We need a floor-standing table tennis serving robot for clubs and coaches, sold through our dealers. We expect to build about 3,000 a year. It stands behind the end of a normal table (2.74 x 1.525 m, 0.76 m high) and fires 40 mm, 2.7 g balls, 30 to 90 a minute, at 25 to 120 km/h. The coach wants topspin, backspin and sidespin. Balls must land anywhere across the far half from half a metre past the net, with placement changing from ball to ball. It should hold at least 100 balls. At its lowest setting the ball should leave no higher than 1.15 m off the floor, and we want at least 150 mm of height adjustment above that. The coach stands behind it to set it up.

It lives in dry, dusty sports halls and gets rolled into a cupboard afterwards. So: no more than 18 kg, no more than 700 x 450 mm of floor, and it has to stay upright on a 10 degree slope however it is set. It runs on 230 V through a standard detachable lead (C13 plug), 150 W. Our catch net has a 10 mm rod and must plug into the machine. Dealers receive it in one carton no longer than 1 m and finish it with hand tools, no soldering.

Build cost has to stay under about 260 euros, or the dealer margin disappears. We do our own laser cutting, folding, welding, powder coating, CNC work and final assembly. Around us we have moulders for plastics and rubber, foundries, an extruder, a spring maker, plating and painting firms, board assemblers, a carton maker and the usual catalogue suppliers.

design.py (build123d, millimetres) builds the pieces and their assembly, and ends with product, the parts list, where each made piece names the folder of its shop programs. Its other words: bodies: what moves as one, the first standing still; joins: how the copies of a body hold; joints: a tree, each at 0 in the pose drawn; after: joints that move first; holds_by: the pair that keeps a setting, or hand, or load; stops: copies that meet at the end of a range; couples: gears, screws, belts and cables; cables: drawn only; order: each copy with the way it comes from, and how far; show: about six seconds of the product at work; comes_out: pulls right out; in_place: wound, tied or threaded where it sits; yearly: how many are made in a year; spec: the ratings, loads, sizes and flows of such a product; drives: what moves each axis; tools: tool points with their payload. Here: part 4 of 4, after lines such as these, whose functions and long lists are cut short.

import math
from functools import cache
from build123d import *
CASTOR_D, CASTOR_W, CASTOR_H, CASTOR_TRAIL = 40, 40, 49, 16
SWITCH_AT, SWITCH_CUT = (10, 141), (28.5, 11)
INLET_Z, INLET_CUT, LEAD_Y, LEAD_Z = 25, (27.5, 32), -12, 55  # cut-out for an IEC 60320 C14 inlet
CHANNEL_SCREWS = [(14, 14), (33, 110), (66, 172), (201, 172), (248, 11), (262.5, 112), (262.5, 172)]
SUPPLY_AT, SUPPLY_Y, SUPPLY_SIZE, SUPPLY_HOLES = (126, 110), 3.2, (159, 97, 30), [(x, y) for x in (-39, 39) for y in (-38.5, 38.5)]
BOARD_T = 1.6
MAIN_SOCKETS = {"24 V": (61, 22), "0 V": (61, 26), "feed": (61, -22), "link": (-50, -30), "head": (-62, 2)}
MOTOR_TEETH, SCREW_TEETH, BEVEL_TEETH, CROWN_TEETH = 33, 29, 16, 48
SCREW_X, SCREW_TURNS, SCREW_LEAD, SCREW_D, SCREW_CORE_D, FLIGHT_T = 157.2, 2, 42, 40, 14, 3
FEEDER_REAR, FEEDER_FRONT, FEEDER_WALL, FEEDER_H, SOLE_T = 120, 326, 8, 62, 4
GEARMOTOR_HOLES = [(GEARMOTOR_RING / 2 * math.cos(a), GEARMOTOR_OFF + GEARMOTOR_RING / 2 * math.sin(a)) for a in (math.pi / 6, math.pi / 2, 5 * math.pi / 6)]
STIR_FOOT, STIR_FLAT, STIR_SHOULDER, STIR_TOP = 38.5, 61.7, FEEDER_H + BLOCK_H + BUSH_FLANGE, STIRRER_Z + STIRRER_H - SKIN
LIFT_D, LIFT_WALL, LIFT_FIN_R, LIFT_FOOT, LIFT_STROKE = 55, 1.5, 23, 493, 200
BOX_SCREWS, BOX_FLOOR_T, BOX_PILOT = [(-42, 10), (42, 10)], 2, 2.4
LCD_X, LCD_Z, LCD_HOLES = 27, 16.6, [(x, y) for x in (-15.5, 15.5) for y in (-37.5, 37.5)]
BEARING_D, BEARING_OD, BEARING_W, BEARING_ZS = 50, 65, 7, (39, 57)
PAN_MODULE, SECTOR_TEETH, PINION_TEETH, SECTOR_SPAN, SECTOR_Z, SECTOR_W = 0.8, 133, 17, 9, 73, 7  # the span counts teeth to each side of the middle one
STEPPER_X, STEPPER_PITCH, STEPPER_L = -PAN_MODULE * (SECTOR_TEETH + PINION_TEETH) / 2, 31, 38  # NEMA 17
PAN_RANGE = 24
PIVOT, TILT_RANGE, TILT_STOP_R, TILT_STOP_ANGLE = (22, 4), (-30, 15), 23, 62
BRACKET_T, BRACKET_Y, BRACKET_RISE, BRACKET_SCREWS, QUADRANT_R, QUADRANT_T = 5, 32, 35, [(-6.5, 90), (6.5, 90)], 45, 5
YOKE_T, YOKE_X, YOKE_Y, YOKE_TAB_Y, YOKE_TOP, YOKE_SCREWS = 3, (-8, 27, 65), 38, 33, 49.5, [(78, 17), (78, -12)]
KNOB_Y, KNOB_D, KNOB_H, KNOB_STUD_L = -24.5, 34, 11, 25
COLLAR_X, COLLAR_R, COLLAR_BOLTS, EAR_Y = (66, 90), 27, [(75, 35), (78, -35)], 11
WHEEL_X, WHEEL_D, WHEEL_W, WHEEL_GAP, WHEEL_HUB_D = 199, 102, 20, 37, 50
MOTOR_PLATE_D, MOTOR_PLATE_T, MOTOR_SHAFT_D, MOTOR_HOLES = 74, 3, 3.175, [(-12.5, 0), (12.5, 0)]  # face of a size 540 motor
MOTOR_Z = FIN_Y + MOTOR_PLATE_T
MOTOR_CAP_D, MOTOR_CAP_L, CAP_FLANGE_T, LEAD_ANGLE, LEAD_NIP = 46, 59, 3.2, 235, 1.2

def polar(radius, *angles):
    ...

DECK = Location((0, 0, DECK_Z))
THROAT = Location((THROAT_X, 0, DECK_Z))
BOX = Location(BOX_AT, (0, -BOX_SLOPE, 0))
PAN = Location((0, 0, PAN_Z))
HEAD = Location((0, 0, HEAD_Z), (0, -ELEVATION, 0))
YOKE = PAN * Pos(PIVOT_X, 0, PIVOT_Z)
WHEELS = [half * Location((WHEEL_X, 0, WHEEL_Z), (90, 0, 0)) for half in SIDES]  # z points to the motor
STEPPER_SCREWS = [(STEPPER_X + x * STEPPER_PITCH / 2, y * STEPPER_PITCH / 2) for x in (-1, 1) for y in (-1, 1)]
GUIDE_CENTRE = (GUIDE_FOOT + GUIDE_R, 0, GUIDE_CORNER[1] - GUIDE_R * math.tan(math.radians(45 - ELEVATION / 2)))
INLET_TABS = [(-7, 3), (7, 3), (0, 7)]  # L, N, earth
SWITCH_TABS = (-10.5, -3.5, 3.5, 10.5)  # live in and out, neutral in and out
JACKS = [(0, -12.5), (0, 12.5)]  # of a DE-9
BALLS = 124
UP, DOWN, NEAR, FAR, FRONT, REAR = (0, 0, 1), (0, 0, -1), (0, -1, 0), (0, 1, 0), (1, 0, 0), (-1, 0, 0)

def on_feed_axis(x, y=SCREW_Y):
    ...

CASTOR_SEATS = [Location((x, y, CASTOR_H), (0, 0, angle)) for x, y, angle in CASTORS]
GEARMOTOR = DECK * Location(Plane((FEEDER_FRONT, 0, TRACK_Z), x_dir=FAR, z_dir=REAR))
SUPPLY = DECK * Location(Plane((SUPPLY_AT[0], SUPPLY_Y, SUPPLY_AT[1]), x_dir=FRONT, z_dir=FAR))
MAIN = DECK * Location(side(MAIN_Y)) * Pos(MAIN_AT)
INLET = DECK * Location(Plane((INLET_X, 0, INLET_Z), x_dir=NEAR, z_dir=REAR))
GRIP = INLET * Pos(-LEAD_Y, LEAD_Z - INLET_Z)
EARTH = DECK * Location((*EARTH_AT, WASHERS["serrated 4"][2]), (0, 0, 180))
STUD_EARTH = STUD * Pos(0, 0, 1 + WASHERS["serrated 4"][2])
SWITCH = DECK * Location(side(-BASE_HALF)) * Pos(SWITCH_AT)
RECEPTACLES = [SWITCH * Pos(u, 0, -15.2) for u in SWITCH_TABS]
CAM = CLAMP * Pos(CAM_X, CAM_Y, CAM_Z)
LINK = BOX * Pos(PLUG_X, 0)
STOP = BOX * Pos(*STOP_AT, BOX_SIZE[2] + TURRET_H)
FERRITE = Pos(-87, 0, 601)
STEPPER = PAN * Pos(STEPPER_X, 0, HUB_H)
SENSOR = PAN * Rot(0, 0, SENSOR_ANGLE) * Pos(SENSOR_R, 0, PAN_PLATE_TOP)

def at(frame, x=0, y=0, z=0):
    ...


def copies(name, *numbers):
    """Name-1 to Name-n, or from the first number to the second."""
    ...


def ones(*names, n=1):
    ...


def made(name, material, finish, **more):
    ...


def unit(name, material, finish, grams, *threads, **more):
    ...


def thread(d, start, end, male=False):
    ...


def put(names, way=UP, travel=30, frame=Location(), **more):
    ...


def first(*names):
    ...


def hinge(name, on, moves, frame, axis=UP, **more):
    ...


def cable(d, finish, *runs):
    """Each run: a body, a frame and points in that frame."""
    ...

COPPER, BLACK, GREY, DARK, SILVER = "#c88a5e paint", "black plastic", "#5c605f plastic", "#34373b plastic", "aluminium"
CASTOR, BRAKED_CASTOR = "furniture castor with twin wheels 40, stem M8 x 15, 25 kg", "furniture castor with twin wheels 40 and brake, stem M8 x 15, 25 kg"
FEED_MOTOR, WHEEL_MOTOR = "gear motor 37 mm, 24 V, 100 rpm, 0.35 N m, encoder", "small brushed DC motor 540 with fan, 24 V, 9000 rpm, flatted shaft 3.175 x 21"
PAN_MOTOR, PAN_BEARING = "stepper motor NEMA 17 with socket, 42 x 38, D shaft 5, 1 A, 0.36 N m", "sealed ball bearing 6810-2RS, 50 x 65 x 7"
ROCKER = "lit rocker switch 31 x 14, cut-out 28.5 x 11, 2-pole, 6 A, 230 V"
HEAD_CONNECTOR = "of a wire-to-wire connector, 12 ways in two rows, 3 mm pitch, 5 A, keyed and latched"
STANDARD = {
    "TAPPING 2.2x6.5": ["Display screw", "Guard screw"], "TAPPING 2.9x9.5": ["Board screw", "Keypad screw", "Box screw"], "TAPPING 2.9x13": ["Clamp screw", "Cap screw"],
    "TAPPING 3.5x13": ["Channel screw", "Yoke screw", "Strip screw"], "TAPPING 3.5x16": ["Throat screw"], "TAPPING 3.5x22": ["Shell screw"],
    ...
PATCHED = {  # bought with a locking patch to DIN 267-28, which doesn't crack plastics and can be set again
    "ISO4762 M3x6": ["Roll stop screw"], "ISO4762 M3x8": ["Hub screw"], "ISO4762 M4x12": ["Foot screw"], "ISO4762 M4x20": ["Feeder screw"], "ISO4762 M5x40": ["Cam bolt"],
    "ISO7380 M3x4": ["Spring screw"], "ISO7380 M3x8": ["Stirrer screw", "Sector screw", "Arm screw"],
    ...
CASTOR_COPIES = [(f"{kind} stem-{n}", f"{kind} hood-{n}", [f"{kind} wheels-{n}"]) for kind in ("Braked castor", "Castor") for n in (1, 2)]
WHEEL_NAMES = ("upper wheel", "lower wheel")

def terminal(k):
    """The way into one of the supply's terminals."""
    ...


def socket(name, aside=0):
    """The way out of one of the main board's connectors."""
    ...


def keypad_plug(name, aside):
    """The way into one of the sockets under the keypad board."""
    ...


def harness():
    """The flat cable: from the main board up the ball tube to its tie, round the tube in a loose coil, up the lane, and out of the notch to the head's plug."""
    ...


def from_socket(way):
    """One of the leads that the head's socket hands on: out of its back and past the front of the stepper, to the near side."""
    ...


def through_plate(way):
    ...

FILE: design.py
def wheel_core(n, core):
    """From the head's socket out of the cap, and on in a free loop with slack for pan, tilt and a quarter turn of the head both ways."""
    s, slot, wheel, apart, finish = (-1, 1)[n - 1], 2 * n + core - 2, WHEELS[n - 1], 1.3 * core, (BLACK, "#26282c plastic")[core]
    high, nip = 1.5 * slot, LEAD_NIP / 2
    loop = [[(56, -27, -62), (69, -44, -56), (79, -61, -44), (96, -77, -35), (120, -88, -37), (143, -94, -39), (158, -87, -26), (160, -68, 3), (161, -46, 27), (170, -32, 33)],
            [(50, 19, -55), (55, 36, -37), (50, 60, -13), (54, 86, 5), (76, 97, 4), (108, 86, -9), (136, 70, -19), (152, 57, -24), (163, 44, -28), (171, 32, -33)]][n - 1]
    loop = [(x + apart, y, z - apart) for x, y, z in loop]
    under = [(22, -28 - apart, 109 + high), (33 + apart, -8, 116)] if n == 2 else [(20, -29 - apart, 110)]
    in_cap = [(r, LEAD_ANGLE + 3 * core - 1.5, z) for r, z in ((36, 2.5), (29, nip), (26, nip), (23, nip), (20.2, 2.4), (19.2, 7), (19.1, 20))] + [(19, 230 + 4 * core, 36), (18.9, 228 + 4 * core, 47)]
    in_cap += [(17, 246, 52.5), (12, 295, 53.5), (12.3, 354, 53.5)] if core else [(17, 212, 52.5), (12.3, 186, 53.5)]
    return cable(1.3, finish, *through_plate(slot + 2), ("lift", PAN, (-52 - slot, -31, 83 + high), (-41 - slot, -32, 92 + high), (-22, -30, 96 + high), (0, -35, 102 + high), *under),
                 ("pan", PAN, (35 + apart, s * 9 - 3, 125), (46 + apart, s * 14 - 3, 130 - apart)), ("tilt", HEAD, *loop[:3]), ("head", HEAD, *loop[3:]),
                 ("head", wheel, *[(*polar(r, a)[0], MOTOR_Z + z) for r, a, z in in_cap]))


def mains_core(k, finish):
    """Inlet to switch, and switch to supply. Both hang in a loop under the switch, so that its shell can be laid aside."""
    (u, v), feed, out = INLET_TABS[k], RECEPTACLES[2 * k], RECEPTACLES[2 * k + 1]
    x, barrel = SWITCH_AT[0] + SWITCH_TABS[2 * k], [(0, -9, -7), (0, -16, -7)]
    return [
        cable(2, finish, ("base", INLET, (u, v, -29)), ("base", DECK, (-2, -u - 7, 25 + 5 * k), (4, -20, 23 + 6 * k), (9, -33, 26 + 5 * k), (3, -43, 38 + 4 * k), (-16 + 5 * k, -46, 62), (-18 + 6 * k, -46, 90), (x - 4, -42, 111)), ("base", feed, *barrel[::-1])),
        cable(2, finish, ("base", out, *barrel), ("base", DECK, (x + 9, -37, 110), (24 + 6 * k, -43, 98 + 4 * k), (41 - 4 * k, -47, 112), (41 - 4 * k, -45, 140), (46 - 3 * k, -36, 164), (54 + 3 * k, -22, 179), (60 + 4 * k, -6, 186),
                                                  (66 + 4 * k, 12, 184), (80 + 4 * k, 31, 170), (110, 38, 156 - 4 * k), (200, 39, 153 - 7 * k), (221, 35, 151 - 9.5 * k)), ("base", SUPPLY, *terminal(k))),
    ]


def wheel_steps(n):
    """One throwing unit is built on its motor plate."""
    wheel = WHEELS[n - 1]
    return [
        first(f"Motor plate-{n}"), put(ones("Wheel motor", "Wheel motor shaft", n=n), UP, 20, wheel), put(copies("Motor screw", 2 * n - 1, 2 * n), DOWN, 20, wheel),
        put(f"Motor cap-{n}", UP, 65, wheel), put(copies("Motor cap screw", 2 * n - 1, 2 * n), UP, 70, wheel),
        put(f"Guard back-{n}", DOWN, 20, wheel), put(copies("Guard back washer", 2 * n - 1, 2 * n), DOWN, 20, wheel), put(copies("Guard back screw", 2 * n - 1, 2 * n), DOWN, 20, wheel),
        put(f"Wheel arbor-{n}", DOWN, 20, wheel), put(f"Arbor set screw-{n}", FRONT, 60, wheel),
    ]

def wheel_fitting(n):
    wheel = WHEELS[n - 1]
    return [
        {"group": f"drive {n}", "steps": wheel_steps(n)}, put(f"@drive {n}", UP, 40, wheel), put(copies("Arm screw", 2 * n - 1, 2 * n), UP, 70, wheel),
        {"group": f"wheel {n}", "steps": [first(f"Wheel hub-{n}"), put(f"Tyre-{n}", DOWN, 25, wheel)]}, put(f"@wheel {n}", DOWN, 45, wheel),
        put(f"Wheel washer-{n}", DOWN, 20, wheel), put(f"Wheel screw-{n}", DOWN, 20, wheel), put(f"Guard-{n}", DOWN, 40, wheel), put(copies("Guard screw", 3 * n - 2, 3 * n), UP, 20, wheel),
    ]


product = {
    "name": "Floor-standing two-wheel table tennis serving robot",
    "yearly": 3000,
    "pieces": {
        **made("Floor plate", "mild steel S235", "#3a3b3e paint"),
        **made("Castor post", "mild steel S235", "#3a3b3e paint"),
        **made("Mast stand", "mild steel S235", "#3a3b3e paint"),
        **made("Mast sleeve", "mild steel S235", "#3a3b3e paint"),
        **made("Hatch", "galvanised steel DX51D", "zinc steel"),
        **made("Near shell", "ABS", COPPER),
        **made("Far shell", "ABS", COPPER),
        **made("Front strip", "ABS", BLACK),
        **made("Shoulder", "ABS", BLACK),
        **made("Column trim", "ABS", "#c9ccd0 paint"),
        **made("Throat ring", "ABS", "#c9ccd0 paint"),
        **made("Bowl", "ABS", COPPER),
        **made("Throat floor", "ABS", BLACK),
        **made("Stirrer", "TPU", "black rubber"),
        **made("Near channel", "ABS", BLACK),
        **made("Far channel", "ABS", BLACK),
        **made("Feeder bracket", "aluminium A380", SILVER),
        **made("Shaft bearer", "aluminium 6061-T6", SILVER),
        **made("Gear block", "aluminium 6061-T6", SILVER),
        **made("Feed shaft", "stainless steel 303", "stainless steel"),
        **made("Feed worm", "acetal (POM)", BLACK),
        **made("Shaft gear", "acetal (POM)", BLACK),
        **made("Motor gear", "acetal (POM)", BLACK),
        **made("Bevel wheel", "acetal (POM)", "white plastic"),
        **made("Stirrer shaft", "stainless steel 303", "stainless steel"),
        **made("Main board", "FR4", "green"),
        **made("Column", "aluminium 6063-T6", SILVER),
        **made("Ball tube", "aluminium 6063-T6", SILVER),
        **made("Lift tube", "aluminium 6063-T6", SILVER),
        **made("Near clamp", "PA6-GF30", GREY),
        **made("Far clamp", "PA6-GF30", GREY),
        **made("Cam lever", "PA6-GF30", GREY),
        **made("Box holder", "steel DC01", "#4a4d4f paint"),
        **made("Box case", "ABS", DARK),
        **made("Box trim", "ABS", COPPER),
        **made("Box floor", "structural steel S355", "#34373b paint"),
        **made("Keymat", "silicone", "light grey rubber"),
        **made("Keypad board", "FR4", "green"),
        **made("Pan hub", "aluminium 6061-T6", "#5c605f paint"),
        **made("Bearing spacer", "aluminium 6061-T6", SILVER),
        **made("Swivel", "aluminium 6061-T6", SILVER),
        **made("Pan plate", "galvanised steel DX51D", "zinc steel"),
        **made("Pan sector", "acetal (POM)", BLACK),
        **made("Pan pinion", "acetal (POM)", "white plastic"),
        **made("Pan housing", "ABS", COPPER),
        **made("Vent dome", "ABS", COPPER),
        **made("Pan cap", "ABS", COPPER),
        **made("Tilt bracket", "mild steel S235", "#2c2d30 paint"),
        **made("Quadrant", "mild steel S235", "#2c2d30 paint"),
        **made("Yoke", "stainless steel 304", "stainless steel"),
        **made("Ball guide", "stainless spring steel 301", "stainless steel", flexible=True),
        **made("Near collar", "PA6-GF30", DARK),
        **made("Far collar", "PA6-GF30", DARK),
        **made("Barrel", "aluminium 6061-T6", SILVER),
        **made("Ball spring", "stainless spring steel 301", "stainless steel", flexible=True),
        **made("Carrier half", "aluminium A380", COPPER),
        **made("Barrel ring", "ABS", DARK),
        **made("Motor plate", "steel DC01", "#2c2d30 paint"),
        **made("Motor cap", "ABS", BLACK),
        **made("Guard", "PC", "#6b7c96 clear plastic"),
        **made("Guard back", "PC", "#6b7c96 clear plastic"),
        **made("Wheel arbor", "aluminium 6061-T6", SILVER),
        **made("Wheel hub", "PA6-GF30", "#8d949c plastic"),
        **made("Tyre", "foam", "#33353a rubber"),
        **{name: {"bought": standard} for standard, names in STANDARD.items() for name in names},
        **{name: {"bought": f"{standard} with nylon patch"} for standard, names in PATCHED.items() for name in names},
        **{name: unit("large washer ISO7093 M3, 9 x 0.8, zinc steel", "mild steel", "zinc steel", 0.35) for name in ("Bevel washer", "Stirrer washer", "Leaf washer", "Guard back washer")},
        "Wheel washer": unit("penny washer M3, 15 x 1, zinc steel", "mild steel", "zinc steel", 1.3),
        "Earth washer": unit("serrated lock washer DIN 6798 A 4.3, 8 x 0.5", "spring steel", "zinc steel", 0.15),
        "Earth stud": unit("weld stud M4 x 10, ISO 13918 PT, AlMg3", "aluminium 5052-H32", SILVER, 0.4, thread(4, (0, 0, 1), (0, 0, 10), True)),
        "Box spacer": unit("aluminium round spacer M4 x 10, plain, outside 8", "aluminium", SILVER, 1),
        "Roll stop spacer": unit("aluminium round spacer M3 x 3, plain, outside 6", "aluminium", SILVER, 0.16),
        "Pinion ring": unit("toothed push-on retaining ring for a 5 mm shaft, 11.5 x 0.3", "spring steel", "blackened spring steel", 0.2, flexible=True),
        "Head socket": unit(f"panel socket {HEAD_CONNECTOR}, snap-in for a 2 mm panel", "pa66", BLACK, 2.5),
        "Head plug": unit(f"cable plug {HEAD_CONNECTOR}", "pa66", BLACK, 2),
        "Tilt knob": unit("knurled thumb screw M6 x 25, aluminium head 34 x 11 on a steel stud", "aluminium", SILVER, 32, thread(6, (0, 0, 0), (0, 0, -KNOB_STUD_L), True)),
        "Harness tie": unit("cable tie 2.5 x 200, nylon, 80 N", "pa66", BLACK, 0.5, flexible=True),
        **{f"{kind} stem": unit(name, "zinc steel", "zinc steel", 14.7, thread(8, (0, 0, 0), (0, 0, 15), True)) for kind, name in (("Castor", CASTOR), ("Braked castor", BRAKED_CASTOR))},
        **{f"{kind} hood": unit(name, "pa6", BLACK, 17.2) for kind, name in (("Castor", CASTOR), ("Braked castor", BRAKED_CASTOR))},
        **{f"{kind} wheels": unit(name, "pa6", BLACK, 20) for kind, name in (("Castor", CASTOR), ("Braked castor", BRAKED_CASTOR))},
        "Power supply": unit("enclosed power supply 24 V 150 W, 6.5 A, 159 x 97 x 30", "aluminium", SILVER, 480, *[thread(3, (x, y, 0), (x, y, 3)) for x, y in SUPPLY_HOLES]),
        "Feed gearmotor": unit(FEED_MOTOR, "steel", "zinc steel", 170, *[thread(3, (y, -z, 0), (y, -z, -4)) for y, z in GEARMOTOR_HOLES]),
        "Feed gearmotor shaft": unit(FEED_MOTOR, "steel", "steel", 7),
        "Feeder bush": unit("flanged sintered bush 6 x 10 x 10, flange 14 x 2", "sintered bronze SINT-A50, oil-soaked", "bronze, brass-coloured", 4.3),
        "Mains inlet": unit("IEC appliance inlet C14, 10 A, with fuse 5 x 20 T3.15A, snap-in, 3 mm panel", "pa6", BLACK, 17),
        "Cord grip": unit("strain relief bushing, hole 10 x 9, round cord 5", "pa6", BLACK, 1),
        "Earth terminal": unit("insulated ring terminal for M4, 1.5 mm2", "copper, tinned", "tin", 0.6),
        "Mains switch": unit(ROCKER, "pa66", BLACK, 7),
        "Switch receptacle": unit("fully insulated flag receptacle 4.8 x 0.8, 1.5 mm2, 10 A", "brass, tinned", "red plastic", 0.8),
        "Switch rocker": unit(ROCKER, "pc", "red plastic", 2),
        "Balls": unit(f"{BALLS} table tennis balls 40+, in a heap", "ABS", "#f4f3e8 plastic", 2.7 * BALLS, prop=True),
        "Cam dowel": unit("cross dowel barrel nut M5, 10 x 20, slotted, steel", "mild steel S235", "zinc steel", 11, thread(5, (0, -5, 0), (0, 5, 0))),
        "Display": unit("character LCD module 1602, 16 x 2, 80 x 36, 5 V", "glass-filled epoxy board", "#2b4fa8 plastic", 33),
        "Stop button": unit("latching stop button, red head 29, twist to release, 1 break contact, snap-in for a 2 mm panel, hole 16 with a flat, 28 deep", "pa66", "red plastic", 16),
        "Link socket": unit("D-sub DE-9 panel connector, solder cups, 5 A", "steel", "zinc steel", 7, *[thread(3, (x, y, BOX_FLOOR_T), (x, y, BOX_FLOOR_T + 3)) for x, y in JACKS]),
        "Jack post": unit("D-sub jack post M3, 5 + 5", "brass", "nickel", 1, thread(3, (0, 0, 0), (0, 0, -5), True), thread(3, (0, 0, 5), (0, 0, 1))),
        "Link plug": unit("moulded D-sub DE-9 plug on the control lead", "PVC", "#2f3f9e plastic", 18),
        "Plug screw": unit("D-sub locking thumb screw M3 x 17", "steel", "#2f3f9e plastic", 2, thread(3, (0, 0, -12), (0, 0, -17), True)),
        "Ferrite": unit("moulded ferrite sleeve 12 x 24 on the control lead", "ferrite", DARK, 9),
        "Pan bearing outer ring": unit(PAN_BEARING, "bearing steel", "ground steel", 27),
        "Pan bearing inner ring": unit(PAN_BEARING, "bearing steel", "ground steel", 24),
        "Circlip": unit("shaft circlip DIN 471 50 x 2, groove 47 x 2.15", "spring steel", "blackened spring steel", 9.8, flexible=True),
        "Pan stepper": unit(PAN_MOTOR, "laminated steel", "black paint", 256, *[thread(3, (x - STEPPER_X, y, 0), (x - STEPPER_X, y, -4.5)) for x, y in STEPPER_SCREWS]),
        "Pan stepper shaft": unit(PAN_MOTOR, "stainless steel 303", "ground steel", 4),
        "Home sensor": unit("slotted optical sensor, 3 mm gap, 5 V, with leads", "pc", BLACK, 1),
        "Ribbed hose": unit("corrugated hose, with cuffs of bore 46", "TPE", "black rubber", 45, flexible=True),
        "Hose tie": unit("cable tie 4.8 x 200, nylon, 220 N, as a hose clamp", "pa66", BLACK, 1.3, flexible=True),
        "Edge guard": unit("self-adhesive rubber edge trim, L section 4 x 7.5, 13 long", "rubber EPDM", "black rubber", 0.3),
        "Lead grommet": unit("rubber grommet for a 12 mm hole, 12 x 8, 2 mm panel", "rubber", "black rubber", 0.95, flexible=True),
        "Throat bush": unit("flanged plain bush 8 x 10 x 8, flange 15, plastic", "filled pa6 with solid lubricant", "dark grey plastic", 0.5),
        "Pivot bush": unit("flanged plain bush 6 x 8 x 4, flange 12, plastic", "filled pa6 with solid lubricant", "dark grey plastic", 0.2),
        **{name: unit("low-head shoulder screw 6 x 4, M5 x 5, 12.9, with nylon patch", "alloy steel 42CrMo4", "nickel", 3, thread(5, (0, 0, 0), (0, 0, -BRACKET_T), True)) for name in ("Pivot screw", "Tilt stop screw")},
        "Wheel motor": unit(WHEEL_MOTOR, "steel", "zinc steel", 158, *[thread(3, (x, y, 0), (x, y, -4)) for x, y in MOTOR_HOLES]),
        "Wheel motor shaft": unit(WHEEL_MOTOR, "steel", "steel", 1),
    },
    "bodies": {
        "base": ["Floor plate-1"],
        **{f"castor {k}": [hood] for k, (_, hood, _) in enumerate(CASTOR_COPIES, 1)},
        **{f"castor wheels {k}": wheels for k, (_, _, wheels) in enumerate(CASTOR_COPIES, 1)},
        "rocker": ["Switch rocker-1"],
        "feed motor": ones("Feed gearmotor shaft", "Motor gear"),
        "feed": ones("Feed shaft", "Shaft gear") + copies("Feed worm", SCREW_TURNS),
        "stirrer": ones("Stirrer shaft", "Bevel wheel", "Bevel washer", "Bevel screw", "Stirrer", "Stirrer washer", "Stirrer screw"),
        "lever": ["Cam lever-1"],
        "lift": ones("Lift tube", "Edge guard", "Pan hub", "Bearing spacer", "Pan plate", "Lead grommet", "Pan stepper", "Home sensor", "Sensor screw", "Sensor nut", "Head socket", "Head plug", "Pan housing", "Pan cap")
        + [c for name in ("Neck screw", "Pan bearing outer ring", "Vent dome", "Cap screw") for c in copies(name, 2)] + copies("Hub screw", 4) + copies("Stepper screw", 4),
        "pan pinion": ones("Pan stepper shaft", "Pan pinion", "Pinion ring"),
        "pan": ones("Swivel", "Circlip", "Pan sector", "Sector screw", "Tilt bracket", "Quadrant", "Tilt stop screw", "Ball guide", "Guide screw", "Ribbed hose", "Hose tie") + [c for name in ("Pan bearing inner ring", "Bracket washer", "Bracket screw", "Pivot screw") for c in copies(name, 2)],
        "tilt": ones("Yoke", "Lock nut", "Near collar", "Far collar") + ["Hose tie-2"] + [c for name in ("Pivot bush", "Collar bolt", "Collar nut") for c in copies(name, 2)] + copies("Yoke screw", 4),
        "knob": ["Tilt knob-1"],
        "head": ones("Barrel", "Friction ring", "Roll stop spacer", "Roll stop screw", "Ball spring", "Leaf washer", "Spring screw", "Barrel ring") + copies("Guard screw", 6)
        + [c for name in ("Carrier half", "Carrier screw", "Motor plate", "Wheel motor", "Motor cap", "Guard back", "Guard") for c in copies(name, 2)]
        + [c for name in ("Arm screw", "Motor screw", "Motor cap screw", "Guard back washer", "Guard back screw") for c in copies(name, 4)],
        **{name: ones("Wheel motor shaft", "Wheel arbor", "Arbor set screw", "Wheel hub", "Tyre", "Wheel washer", "Wheel screw", n=n) for n, name in enumerate(WHEEL_NAMES, 1)},
    },
    "joins": [
        *[[piece, "Floor plate-1", "weld"] for piece in [*copies("Castor post", 4), "Mast stand-1"]], *[[piece, "Mast stand-1", "weld"] for piece in ["Mast sleeve-1", *copies("Seam nut", 2)]],  # MIG
        ["Mast sleeve-1", "Column-1", "clamp"],
        ["Feeder bush-1", "Shaft bearer-1", "press"], ["Feeder bush-2", "Feeder bracket-1", "press"], ["Feeder bush-3", "Gear block-1", "press"], ["Motor gear-1", "Feed gearmotor shaft-1", "press"],
        ["Mains inlet-1", "Mast stand-1", "snap"], ["Cord grip-1", "Mast stand-1", "snap"], ["Mains switch-1", "Near shell-1", "snap"], *[[flag, "Mains switch-1", "press"] for flag in copies("Switch receptacle", 4)],
        ["Stop button-1", "Box case-1", "snap"],
        ["Column trim-1", "Shoulder-1", "rests"], ["Balls-1", "Bowl-1", "rests"], ["Box nut-1", "Box floor-1", "press"], ["Sensor nut-1", "Pan plate-1", "press"],
        *[[f"Insert-{n}", host, "press"] for n, host in enumerate(ones("Shoulder", "Near clamp", "Far clamp"), 1)],  # they are heat-set
        # the clamp's halves are also drawn tight round the column by their screws
        ["Earth stud-1", "Column-1", "weld"], ["Harness tie-1", "Ball tube-1", "clamp"], ["Head socket-1", "Pan housing-1", "snap"], ["Head plug-1", "Head socket-1", "snap"], ["Pinion ring-1", "Pan stepper shaft-1", "press"],
        ["Pan pinion-1", "Pan stepper shaft-1", "press"], *[[dome, "Pan housing-1", "glue"] for dome in copies("Vent dome", 2)],
        ["Quadrant-1", "Tilt bracket-1", "weld"], ["Lock nut-1", "Yoke-1", "weld"], *[[bush, "Yoke-1", "press"] for bush in copies("Pivot bush", 2)],
        *[[tie, "Ribbed hose-1", "clamp"] for tie in copies("Hose tie", 2)], ["Edge guard-1", "Lift tube-1", "glue"], ["Lead grommet-1", "Pan plate-1", "snap"], ["Throat bush-1", "Throat floor-1", "press"],
        ["Hose tie-2", "Near collar-1", "tie"],  # the hose's cuff lies between them
        ["Ribbed hose-1", "Swivel-1", "press"], ["Ribbed hose-1", "Near collar-1", "press"], *[["Ball tube-1", half, "glue"] for half in ones("Near channel", "Far channel")], ["Circlip-1", "Swivel-1", "snap"],
        *[[race, "Swivel-1", "press"] for race in copies("Pan bearing inner ring", 2)], ["Barrel ring-1", "Barrel-1", "glue"], *[[f"Tyre-{n}", f"Wheel hub-{n}", "glue"] for n in (1, 2)],
    ],
    "joints": [
        {"name": "lift", "type": "slide", "on": "base", "moves": "lift", "at": at(PAN), "axis": list(UP), "range": [0, LIFT_STROKE], "after": {"clamp lever": -90}, "holds_by": ["Near clamp-1", "Lift tube-1"]},
        hinge("clamp lever", "base", "lever", CAM, range=[-180, 0], holds_by=["Cam lever-1", "Near clamp-1"]),
        hinge("pan", "lift", "pan", PAN * Pos(0, 0, BEARING_ZS[1]), range=[-PAN_RANGE, PAN_RANGE]),
        hinge("pan pinion", "lift", "pan pinion", STEPPER),
        hinge("tilt", "pan", "tilt", YOKE, NEAR, range=list(TILT_RANGE), flexes="Ribbed hose-1", after={"tilt lock": 180}, holds_by=["Tilt knob-1", "Quadrant-1"]),
        {**hinge("tilt lock", "tilt", "knob", YOKE * Pos(0, KNOB_Y, YOKE_TOP), range=[0, 3600]), "type": "screw", "pitch": 1, "comes_out": True},
        hinge("roll", "tilt", "head", HEAD * Pos(COLLAR_BOLTS[1][0], 0), FRONT, range=[-90, 90], holds_by=["Friction ring-1", "Near collar-1"]),
        *[hinge(name, "head", name, wheel) for name, wheel in zip(WHEEL_NAMES, WHEELS)],
        hinge("feed", "base", "feed", on_feed_axis(SCREW_X)),
        hinge("feed motor", "base", "feed motor", on_feed_axis(FEEDER_FRONT, 0)),
        hinge("stirrer", "base", "stirrer", THROAT * Pos(0, 0, STIR_SHOULDER)),
        hinge("switch", "base", "rocker", SWITCH * Pos(0, 0, 1.1), FAR, range=[0, 16], holds_by=["Switch rocker-1", "Mains switch-1"]),
        *[hinge(f"castor {k}", "base", f"castor {k}", place) for k, place in enumerate(CASTOR_SEATS, 1)],
        *[hinge(f"castor wheels {k}", f"castor {k}", f"castor wheels {k}", place * Pos(CASTOR_TRAIL, 0, CASTOR_D / 2 - CASTOR_H), FAR) for k, place in enumerate(CASTOR_SEATS, 1)],
    ],
    "stops": [
        *[{"joint": "lift", "at": end, "between": ["Lift tube-1", "Far clamp-1"]} for end in (0, LIFT_STROKE)],
        {"joint": "clamp lever", "at": 0, "between": ["Cam lever-1", "Near clamp-1"]},
        *[{"joint": "tilt", "at": end, "between": ["Yoke-1", "Tilt stop screw-1"]} for end in TILT_RANGE],
        {"joint": "tilt lock", "at": 0, "between": ["Tilt knob-1", "Quadrant-1"]},
        {"joint": "roll", "at": 90, "between": ["Roll stop spacer-1", "Near collar-1"]},
        {"joint": "roll", "at": -90, "between": ["Roll stop spacer-1", "Far collar-1"]},
    ],
    "couples": [
        {"follows": "pan pinion", "drive": "pan", "ratio": -SECTOR_TEETH / PINION_TEETH, "between": ["Pan pinion-1", "Pan sector-1"]},
        {"follows": "feed motor", "drive": "feed", "ratio": -SCREW_TEETH / MOTOR_TEETH, "between": ["Motor gear-1", "Shaft gear-1"]},
        {"follows": "stirrer", "drive": "feed motor", "ratio": -BEVEL_TEETH / CROWN_TEETH, "between": ["Bevel wheel-1", "Motor gear-1"]},
    ],
    "drives": [
        {"joint": "pan", "by": ones("Pan stepper", "Pan stepper shaft"), "rated": 1.5, "peak": 2.2, "speed": 160},  # the stepper gives 0.24 N m at 210 rpm
        {"joint": "feed", "by": ones("Feed gearmotor", "Feed gearmotor shaft"), "rated": 0.28, "peak": 0.35, "speed": 600},  # its current limit keeps the push on a ball under 30 N
        *[{"joint": name, "by": ones("Wheel motor", "Wheel motor shaft", n=n), "rated": 0.028, "peak": 0.05, "speed": 44400} for n, name in enumerate(WHEEL_NAMES, 1)],
    ],
    "tools": [{"on": "Barrel-1", "at": at(HEAD, WHEEL_X), "payload_kg": 0.0027}],
    # Mains 230 V: inlet with T3.15A fuse, two-pole switch, supply; earth to the supply, to a screw of its own in the floor plate and to a stud on the column.
    # The stop button's break contact holds in a relay on the main board, by two cores of the control lead; all drives get their 24 V through that relay.
    # 24 V 6.5 A, fused on the main board: two H bridges held to 2 A for the wheel motors (two cores each), a third held to 0.42 A for the feed gearmotor
    #   (its six-core lead also serves the encoder), a chopper module for the pan stepper (1 A, a flat pair for each coil).
    #   The controller reads each bridge's shunt: a wheel that stays at its limit is switched off, and a jammed feeder is run back, then stopped.
    # 5 V 0.5 A from the main board: its controller and buzzer, the home sensor (flat three-core), and the control box by the control lead.
    # One flat cable of eleven cores, 24 AWG, 15.4 x 1.4, carries the wheels, the stepper and the sensor up the column to a plug under the pan housing.
    #   With that plug pulled and the two neck screws out, pan unit and head lift off as one for the carton.
    "cables": [
        *mains_core(0, "brown plastic"), *mains_core(1, "blue plastic"),
        cable(2, "green plastic", ("base", INLET, (*INLET_TABS[2], -29)), ("base", DECK, (-1, 8, 33), (5, 22, 30), (12, 36, 29), (26, 44, 28), (35, 43, 16)), ("base", EARTH, (26, 0, 4), (16, 0, 1.65))),
        cable(2, "green plastic", ("base", INLET, (*INLET_TABS[2], -29)), ("base", DECK, (-4, 8, 37), (2, 24, 40), (12, 37, 43), (30, 44, 47), (100, 42, 56), (190, 42, 84), (219, 38, 114), (223, 32, 127)), ("base", SUPPLY, *terminal(2))),
        cable(2, "green plastic", ("base", STUD_EARTH, (16, 0, 1.65), (22, -1, 2.5)), ("base", DECK, (42, 28, 224), (52, 29, 196), (64, 31, 174), (84, 39, 158), (110, 39, 147), (200, 39, 139), (221, 35, 133)), ("base", SUPPLY, *terminal(2))),
        *[cable(2.2, finish, ("base", SUPPLY, *terminal(k)[::-1]), ("base", DECK, (223 + 4 * (k - 4), 32, 113 - 9.5 * (k - 4)), (227 + 4 * (k - 4), 43, 122 - 6 * (k - 4)), (220 + 4 * (k - 4), 48, 146), (x + 14, 38, 168), (x + 2, 16, 181), (x, 0, 186), (x, -14, 181), (x + 1, -28, 167), (x / 2 + 96, -31, 150)),
                ("base", MAIN, *socket(name)[::-1])) for k, x, name, finish in ((4, 183, "0 V", BLACK), (5, 189, "24 V", "red plastic"))],
        cable(3.5, "grey plastic", ("base", MAIN, *socket("feed")), ("base", DECK, (195, -32, 94), (204, -38, 92), (218, -41, 90), (250, -46, 84), (330, -40, 84), (374, -12, 80), (387, 0, 66)), ("base", GEARMOTOR, (0, -20, -61))),
        cable(5, "#4a4a55 rubber", ("base", LINK, (0, 0, -46), (0, 0, -58)), ("base", FERRITE, (0, 0, 26), (0, 0, 13), (0, 0, -13), (0, 0, -26)), ("base", DECK, (-79, 0, 400), (-70, 6, 250), (-68, 14, 130), (-69, 8, 85), (-63, -6, 61)), ("base", GRIP, (0, 0, 12), (0, 0, 6), (0, 0, -5), (0, 0, -10)),
              ("base", DECK, (-18, -14.5, LEAD_Z), (-8, -21, LEAD_Z), (5, -28, LEAD_Z), (17, -36, 56), (34, -43, 61), (60, -44, 72)), ("base", MAIN, (MAIN_SOCKETS["link"][0] - 3, MAIN_SOCKETS["link"][1] - 2, 22), socket("link")[0])),
        harness(),
        *[cable(1.3, "grey plastic", *from_socket(k), ("lift", PAN, (-43, -29, 36 + k), (-53 - 3 * k, -36 + k, 33)), ("lift", STEPPER, (2 - 4 * k, -31, 6.5 - STEPPER_L), (2 - 4 * k, -25, 6.5 - STEPPER_L))) for k in (0, 1)],
        *[wheel_core(n, core) for n in (1, 2) for core in (0, 1)],
        cable(1.3, "grey plastic", *through_plate(6), ("lift", PAN, (-62, -27, 78), (-72, -19, 77), (-77, -6, 73), (-76, 8, 71), (-62, 19, 71)), ("lift", SENSOR, (5, 7, 4.5), (3.5, 2, 3.5))),
        *[cable(1, "grey plastic", ("base", LINK, (0, y, 7), (-1, y, 10), (-5, y, 10.8)), ("base", BOX, *keypad_plug("link", y))) for y in (-2, 2)],
        *[cable(1, "grey plastic", ("base", BOX, (LCD_X + 15.5, 26 + y, LCD_Z - BOARD_T), (LCD_X + 12, 26 + y, 10), (24, 26 + y, 8), *keypad_plug("display", y))) for y in (-5, 5)],
        *[cable(1, "red plastic", ("base", LINK, (0, 5.6 + 0.8 * s, 7), (1, 6.6 + 0.8 * s, 10)), ("base", BOX, (25 + s, 20, 11), (26 + 2 * s, 36, 11.2)), ("base", STOP, (4 * s, -7, -27), (4 * s, -0.5, -27))) for s in (-1, 1)],
    ],
    "order": [
        first("Floor plate-1"), put(copies("Castor post", 4), DOWN, 10),
        {"group": "stand", "steps": [first("Mast stand-1"), put(copies("Seam nut", 2), REAR, 10), put("Mast sleeve-1", UP, 40)]},
        put("@stand", UP, 10), *[put([stem, hood, *wheels], DOWN, 20) for stem, hood, wheels in CASTOR_COPIES],
        put("Mains inlet-1", REAR, 40), put("Cord grip-1", REAR, 15),
        {"group": "channel", "steps": [
            first("Far channel-1"), put("Power supply-1", FAR, 40), put(copies("Supply screw", 4), NEAR), put("Near channel-1", NEAR, 60), put(copies("Channel screw", len(CHANNEL_SCREWS)), FAR, 50),
            put("Main board-1", NEAR, 50), put(copies("Board screw", 4), NEAR, 40),
        ]},
        {"put": ["@channel"], "path": [[80, 0, 0], [0, 0, 240]]}, put(copies("Foot washer", 3), UP, 180), put(copies("Foot screw", 3), UP, 180),
        put("Earth washer-1", UP, 10), put("Earth terminal-1", UP, 6), put("Earth screw-1", UP, 20), put("Ball tube-1", UP, 140), {"put": ["Harness tie-1"], "in_place": "tied"},
        {"group": "column", "steps": [first("Column-1"), put("Earth stud-1", FRONT, 10)]},
        put("@column", UP, 600), put("Sleeve screw-1", FAR), put(copies("Sleeve bolt", 2), NEAR, 40), put(copies("Sleeve nut", 2), FAR), put("Earth washer-2", FRONT, 15), put("Earth terminal-2", FRONT, 15), put("Earth nut-1", FRONT, 15),
        {"group": "feeder", "steps": [
            first("Feeder bracket-1"), put("Feeder bush-2", REAR, 15), put(ones("Feed gearmotor", "Feed gearmotor shaft"), FRONT), put(copies("Gearmotor screw", 3), REAR), put("Motor gear-1", REAR),
            {"group": "feed shaft", "steps": [first("Feed shaft-1"), put("Shaft gear-1", FRONT), put("Feed worm-2", REAR, 100), put("Feed worm-1", REAR, 60)]},
            {"group": "bearer", "steps": [first("Shaft bearer-1"), put("Feeder bush-1", FRONT, 15)]},
            {"put": ["@feed shaft"], "path": [[-20, 0, 0], [0, 0, 70]]}, {"put": ["@bearer"], "path": [[-12, 0, 0], [0, 0, 40]]}, put(copies("Bearer screw", 2), DOWN, 15),
            {"group": "stirrer drive", "steps": [
                first("Gear block-1"), put("Feeder bush-3"), put("Stirrer shaft-1", UP, 45), put("Bevel wheel-1", DOWN), put("Bevel washer-1", DOWN, 15), put("Bevel screw-1", DOWN, 15),
            ]},
            put("@stirrer drive", UP, 40), put(copies("Block screw", 2)),
        ]},
        put("@feeder", NEAR, 80), put(copies("Feeder screw", 3), DOWN), put("Hatch-1", DOWN), put(copies("Hatch screw", 2), DOWN, 15),
        {"group": "switched shell", "steps": [first("Near shell-1"), put(ones("Mains switch", "Switch rocker"), NEAR), put(copies("Switch receptacle", 4), FAR, 15)]},
        put("@switched shell", NEAR, 120), put("Far shell-1", FAR, 120), put(copies("Seam screw", 2), REAR, 15),
        {"group": "front", "steps": [first("Throat ring-1"), put("Front strip-1", FRONT, 40), put("Strip screw-1", REAR, 20)]},
        put("@front", UP, 230), put(copies("Shell screw", 8), DOWN),
        {"group": "shoulder", "steps": [first("Shoulder-1"), put("Insert-1", FRONT, 10)]},
        put("@shoulder", UP, 540), put("Column screw-1", FRONT, 15), put("Column trim-1", UP, 470),
        put("Bowl-1", UP, 50), put("Throat floor-1", UP, 180), put("Throat bush-1", UP, 40), put(copies("Throat screw", 4), UP, 170), put("Stirrer-1", UP, 150), put("Stirrer washer-1", UP, 140), put("Stirrer screw-1", UP, 140),
        {"group": "near clamp", "steps": [first("Near clamp-1"), put("Insert-2", NEAR, 10)]}, {"group": "far clamp", "steps": [first("Far clamp-1"), put("Insert-3", FAR, 10)]},
        {"group": "lift tube", "steps": [first("Lift tube-1"), put("Edge guard-1", UP, 30)]},
        put("@lift tube", UP, 300), put("@far clamp", FAR, 40), put("@near clamp", NEAR, 40), put("Column screw-2", NEAR, 15), put("Column screw-3", FAR, 15), put(copies("Clamp screw", 2), NEAR, 40),
        put("Clamp washer-1", NEAR), put("Clamp bolt-1", NEAR, 50), put("Clamp washer-2", FAR), put("Clamp nut-1", FAR),
        {"group": "lever", "steps": [first("Cam lever-1"), put("Cam dowel-1")]},
        put("@lever", NEAR), put("Cam washer-1", FAR), put("Cam bolt-1", FAR, 60),
        put("Box holder-1", REAR), put(copies("Holder bolt", 2), NEAR, 60), put(copies("Holder nut", 2), FAR),
        {"group": "control box", "steps": [
            first("Box case-1"), put("Stop button-1", UP, 40, BOX), put("Display-1", DOWN, 30, BOX), put(copies("Display screw", 4), DOWN, 30, BOX), put("Keymat-1", DOWN, 30, BOX), put("Keypad board-1", DOWN, 30, BOX), put(copies("Keypad screw", 4), DOWN, 30, BOX),
            {"group": "box floor", "steps": [first("Box floor-1"), put("Box nut-1", UP, 15, BOX), put("Link socket-1", UP, 20, BOX), put(copies("Jack post", 2), DOWN, 15, BOX)]},
            put("@box floor", DOWN, 20, BOX), put("Box trim-1", NEAR, 10), put("Box trim-2", FAR, 10), put(copies("Box screw", 2), NEAR, 15), put(copies("Box screw", 3, 4), FAR, 15),
        ]},
        put("Box spacer-1", UP, 30, BOX), put("@control box", REAR, 40, BOX * Rot(0, 20, 0)), put("Mounting screw-1", DOWN, 25, BOX), put("Link plug-1", DOWN, 15, BOX), put(copies("Plug screw", 2), DOWN, 20, BOX),
        put("Ferrite-1", REAR, 20),  # it comes moulded on the control lead
        {"group": "pan unit", "steps": [
            first("Pan hub-1"),
            {"group": "swivel", "steps": [
                first("Swivel-1"), put(ones("Pan bearing outer ring", "Pan bearing inner ring", n=2), DOWN, 35), put("Bearing spacer-1", DOWN),
                put(ones("Pan bearing outer ring", "Pan bearing inner ring"), DOWN, 15), put("Circlip-1", DOWN, 10),
            ]},
            {"group": "pan plate", "steps": [first("Pan plate-1"), put("Sensor nut-1", DOWN, 10), put("Lead grommet-1", UP, 15)]},
            put("@swivel", UP, 35), put("@pan plate", UP, 75), put(copies("Hub screw", 4), UP, 70), put(ones("Pan stepper", "Pan stepper shaft"), DOWN, 65), put(copies("Stepper screw", 4), UP, 65),
            put("Home sensor-1", UP, 60), put("Sensor screw-1", UP, 65), put("Pan pinion-1", UP, 55), put("Pinion ring-1", UP, 40), put("Pan sector-1", UP, 60), put("Sector screw-1", NEAR, 15), put("Pan cap-1", UP, 70),
            {"group": "hose", "steps": [first("Ribbed hose-1"), put("Ball guide-1", DOWN, 10, turn={"at": at(PAN, *GUIDE_CENTRE), "axis": list(NEAR), "angle": 105})]},
            put("@hose", UP, 40), put("Guide screw-1", REAR, 80), {"put": ["Hose tie-1"], "in_place": "tied"},
            {"group": "bracket", "steps": [first("Tilt bracket-1"), put("Quadrant-1", UP, 10)]},
            put("@bracket", UP, 150), put(copies("Bracket washer", 2), FAR), put(copies("Bracket screw", 2), FAR),
            {"group": "head", "steps": [
                first("Barrel-1"), put("Barrel ring-1", REAR, 90, HEAD), put("Friction ring-1", REAR, 15, HEAD), put("Ball spring-1", FAR, 15), put("Leaf washer-1", FAR, 15), put("Spring screw-1", FAR, 15), put("Roll stop spacer-1", UP, 10, HEAD), put("Roll stop screw-1", UP, 10, HEAD),
                put("Carrier half-1", NEAR, 50), put("Carrier half-2", FAR, 50), put("Carrier screw-1", NEAR, 40), put("Carrier screw-2", FAR, 40),
                put("Near collar-1", NEAR, 40), put("Far collar-1", FAR, 40), put(copies("Collar bolt", 2), NEAR, 50), put(copies("Collar nut", 2), FAR),
                *wheel_fitting(1), *wheel_fitting(2),
                {"group": "yoke", "steps": [first("Yoke-1"), put("Lock nut-1", UP, 10), put("Pivot bush-1", FAR, 10), put("Pivot bush-2", NEAR, 10)]},
                put("@yoke", REAR, 45, HEAD), put(copies("Yoke screw", 2), NEAR, 15), put(copies("Yoke screw", 3, 4), FAR, 15),
            ]},
            put("@head", FRONT, 70, HEAD), {"put": ["Hose tie-2"], "in_place": "tied"}, put("Pivot screw-1", NEAR, 15), put("Pivot screw-2", FAR, 15), put("Tilt stop screw-1", FAR, 15),
            {"group": "housing", "steps": [first("Pan housing-1"), put("Vent dome-1", NEAR, 10), put("Vent dome-2", FAR, 10), put("Head socket-1", UP, 90)]},
            put("@housing", DOWN, 110), put(copies("Cap screw", 2), UP, 100),
        ]},
        put("@pan unit", UP, 40), put(copies("Neck screw", 2), FAR), put("Head plug-1", DOWN, 12),
        put("Tilt knob-1", UP, 15), put("Balls-1", UP, 140),
    ],
    "show": [
        {"move": {"clamp lever": -90}, "seconds": 0.4}, {"move": {"lift": 120}, "seconds": 0.7}, {"move": {"clamp lever": 0, "tilt lock": 180}, "seconds": 0.4},
        {"move": {"tilt": -18, "roll": 45}, "seconds": 0.8}, {"move": {"tilt lock": 0, "switch": 16}, "seconds": 0.3},
        *[{"move": {"pan": pan, "feed": 360 * k, "upper wheel": 1440 * k, "lower wheel": 1080 * k}, "seconds": 0.9, "steady": True} for k, pan in enumerate((22, -22, 11, 0), 1)],
    ],
    "spec": {"grams": 16800, "volts": 230, "watts": 150},
}
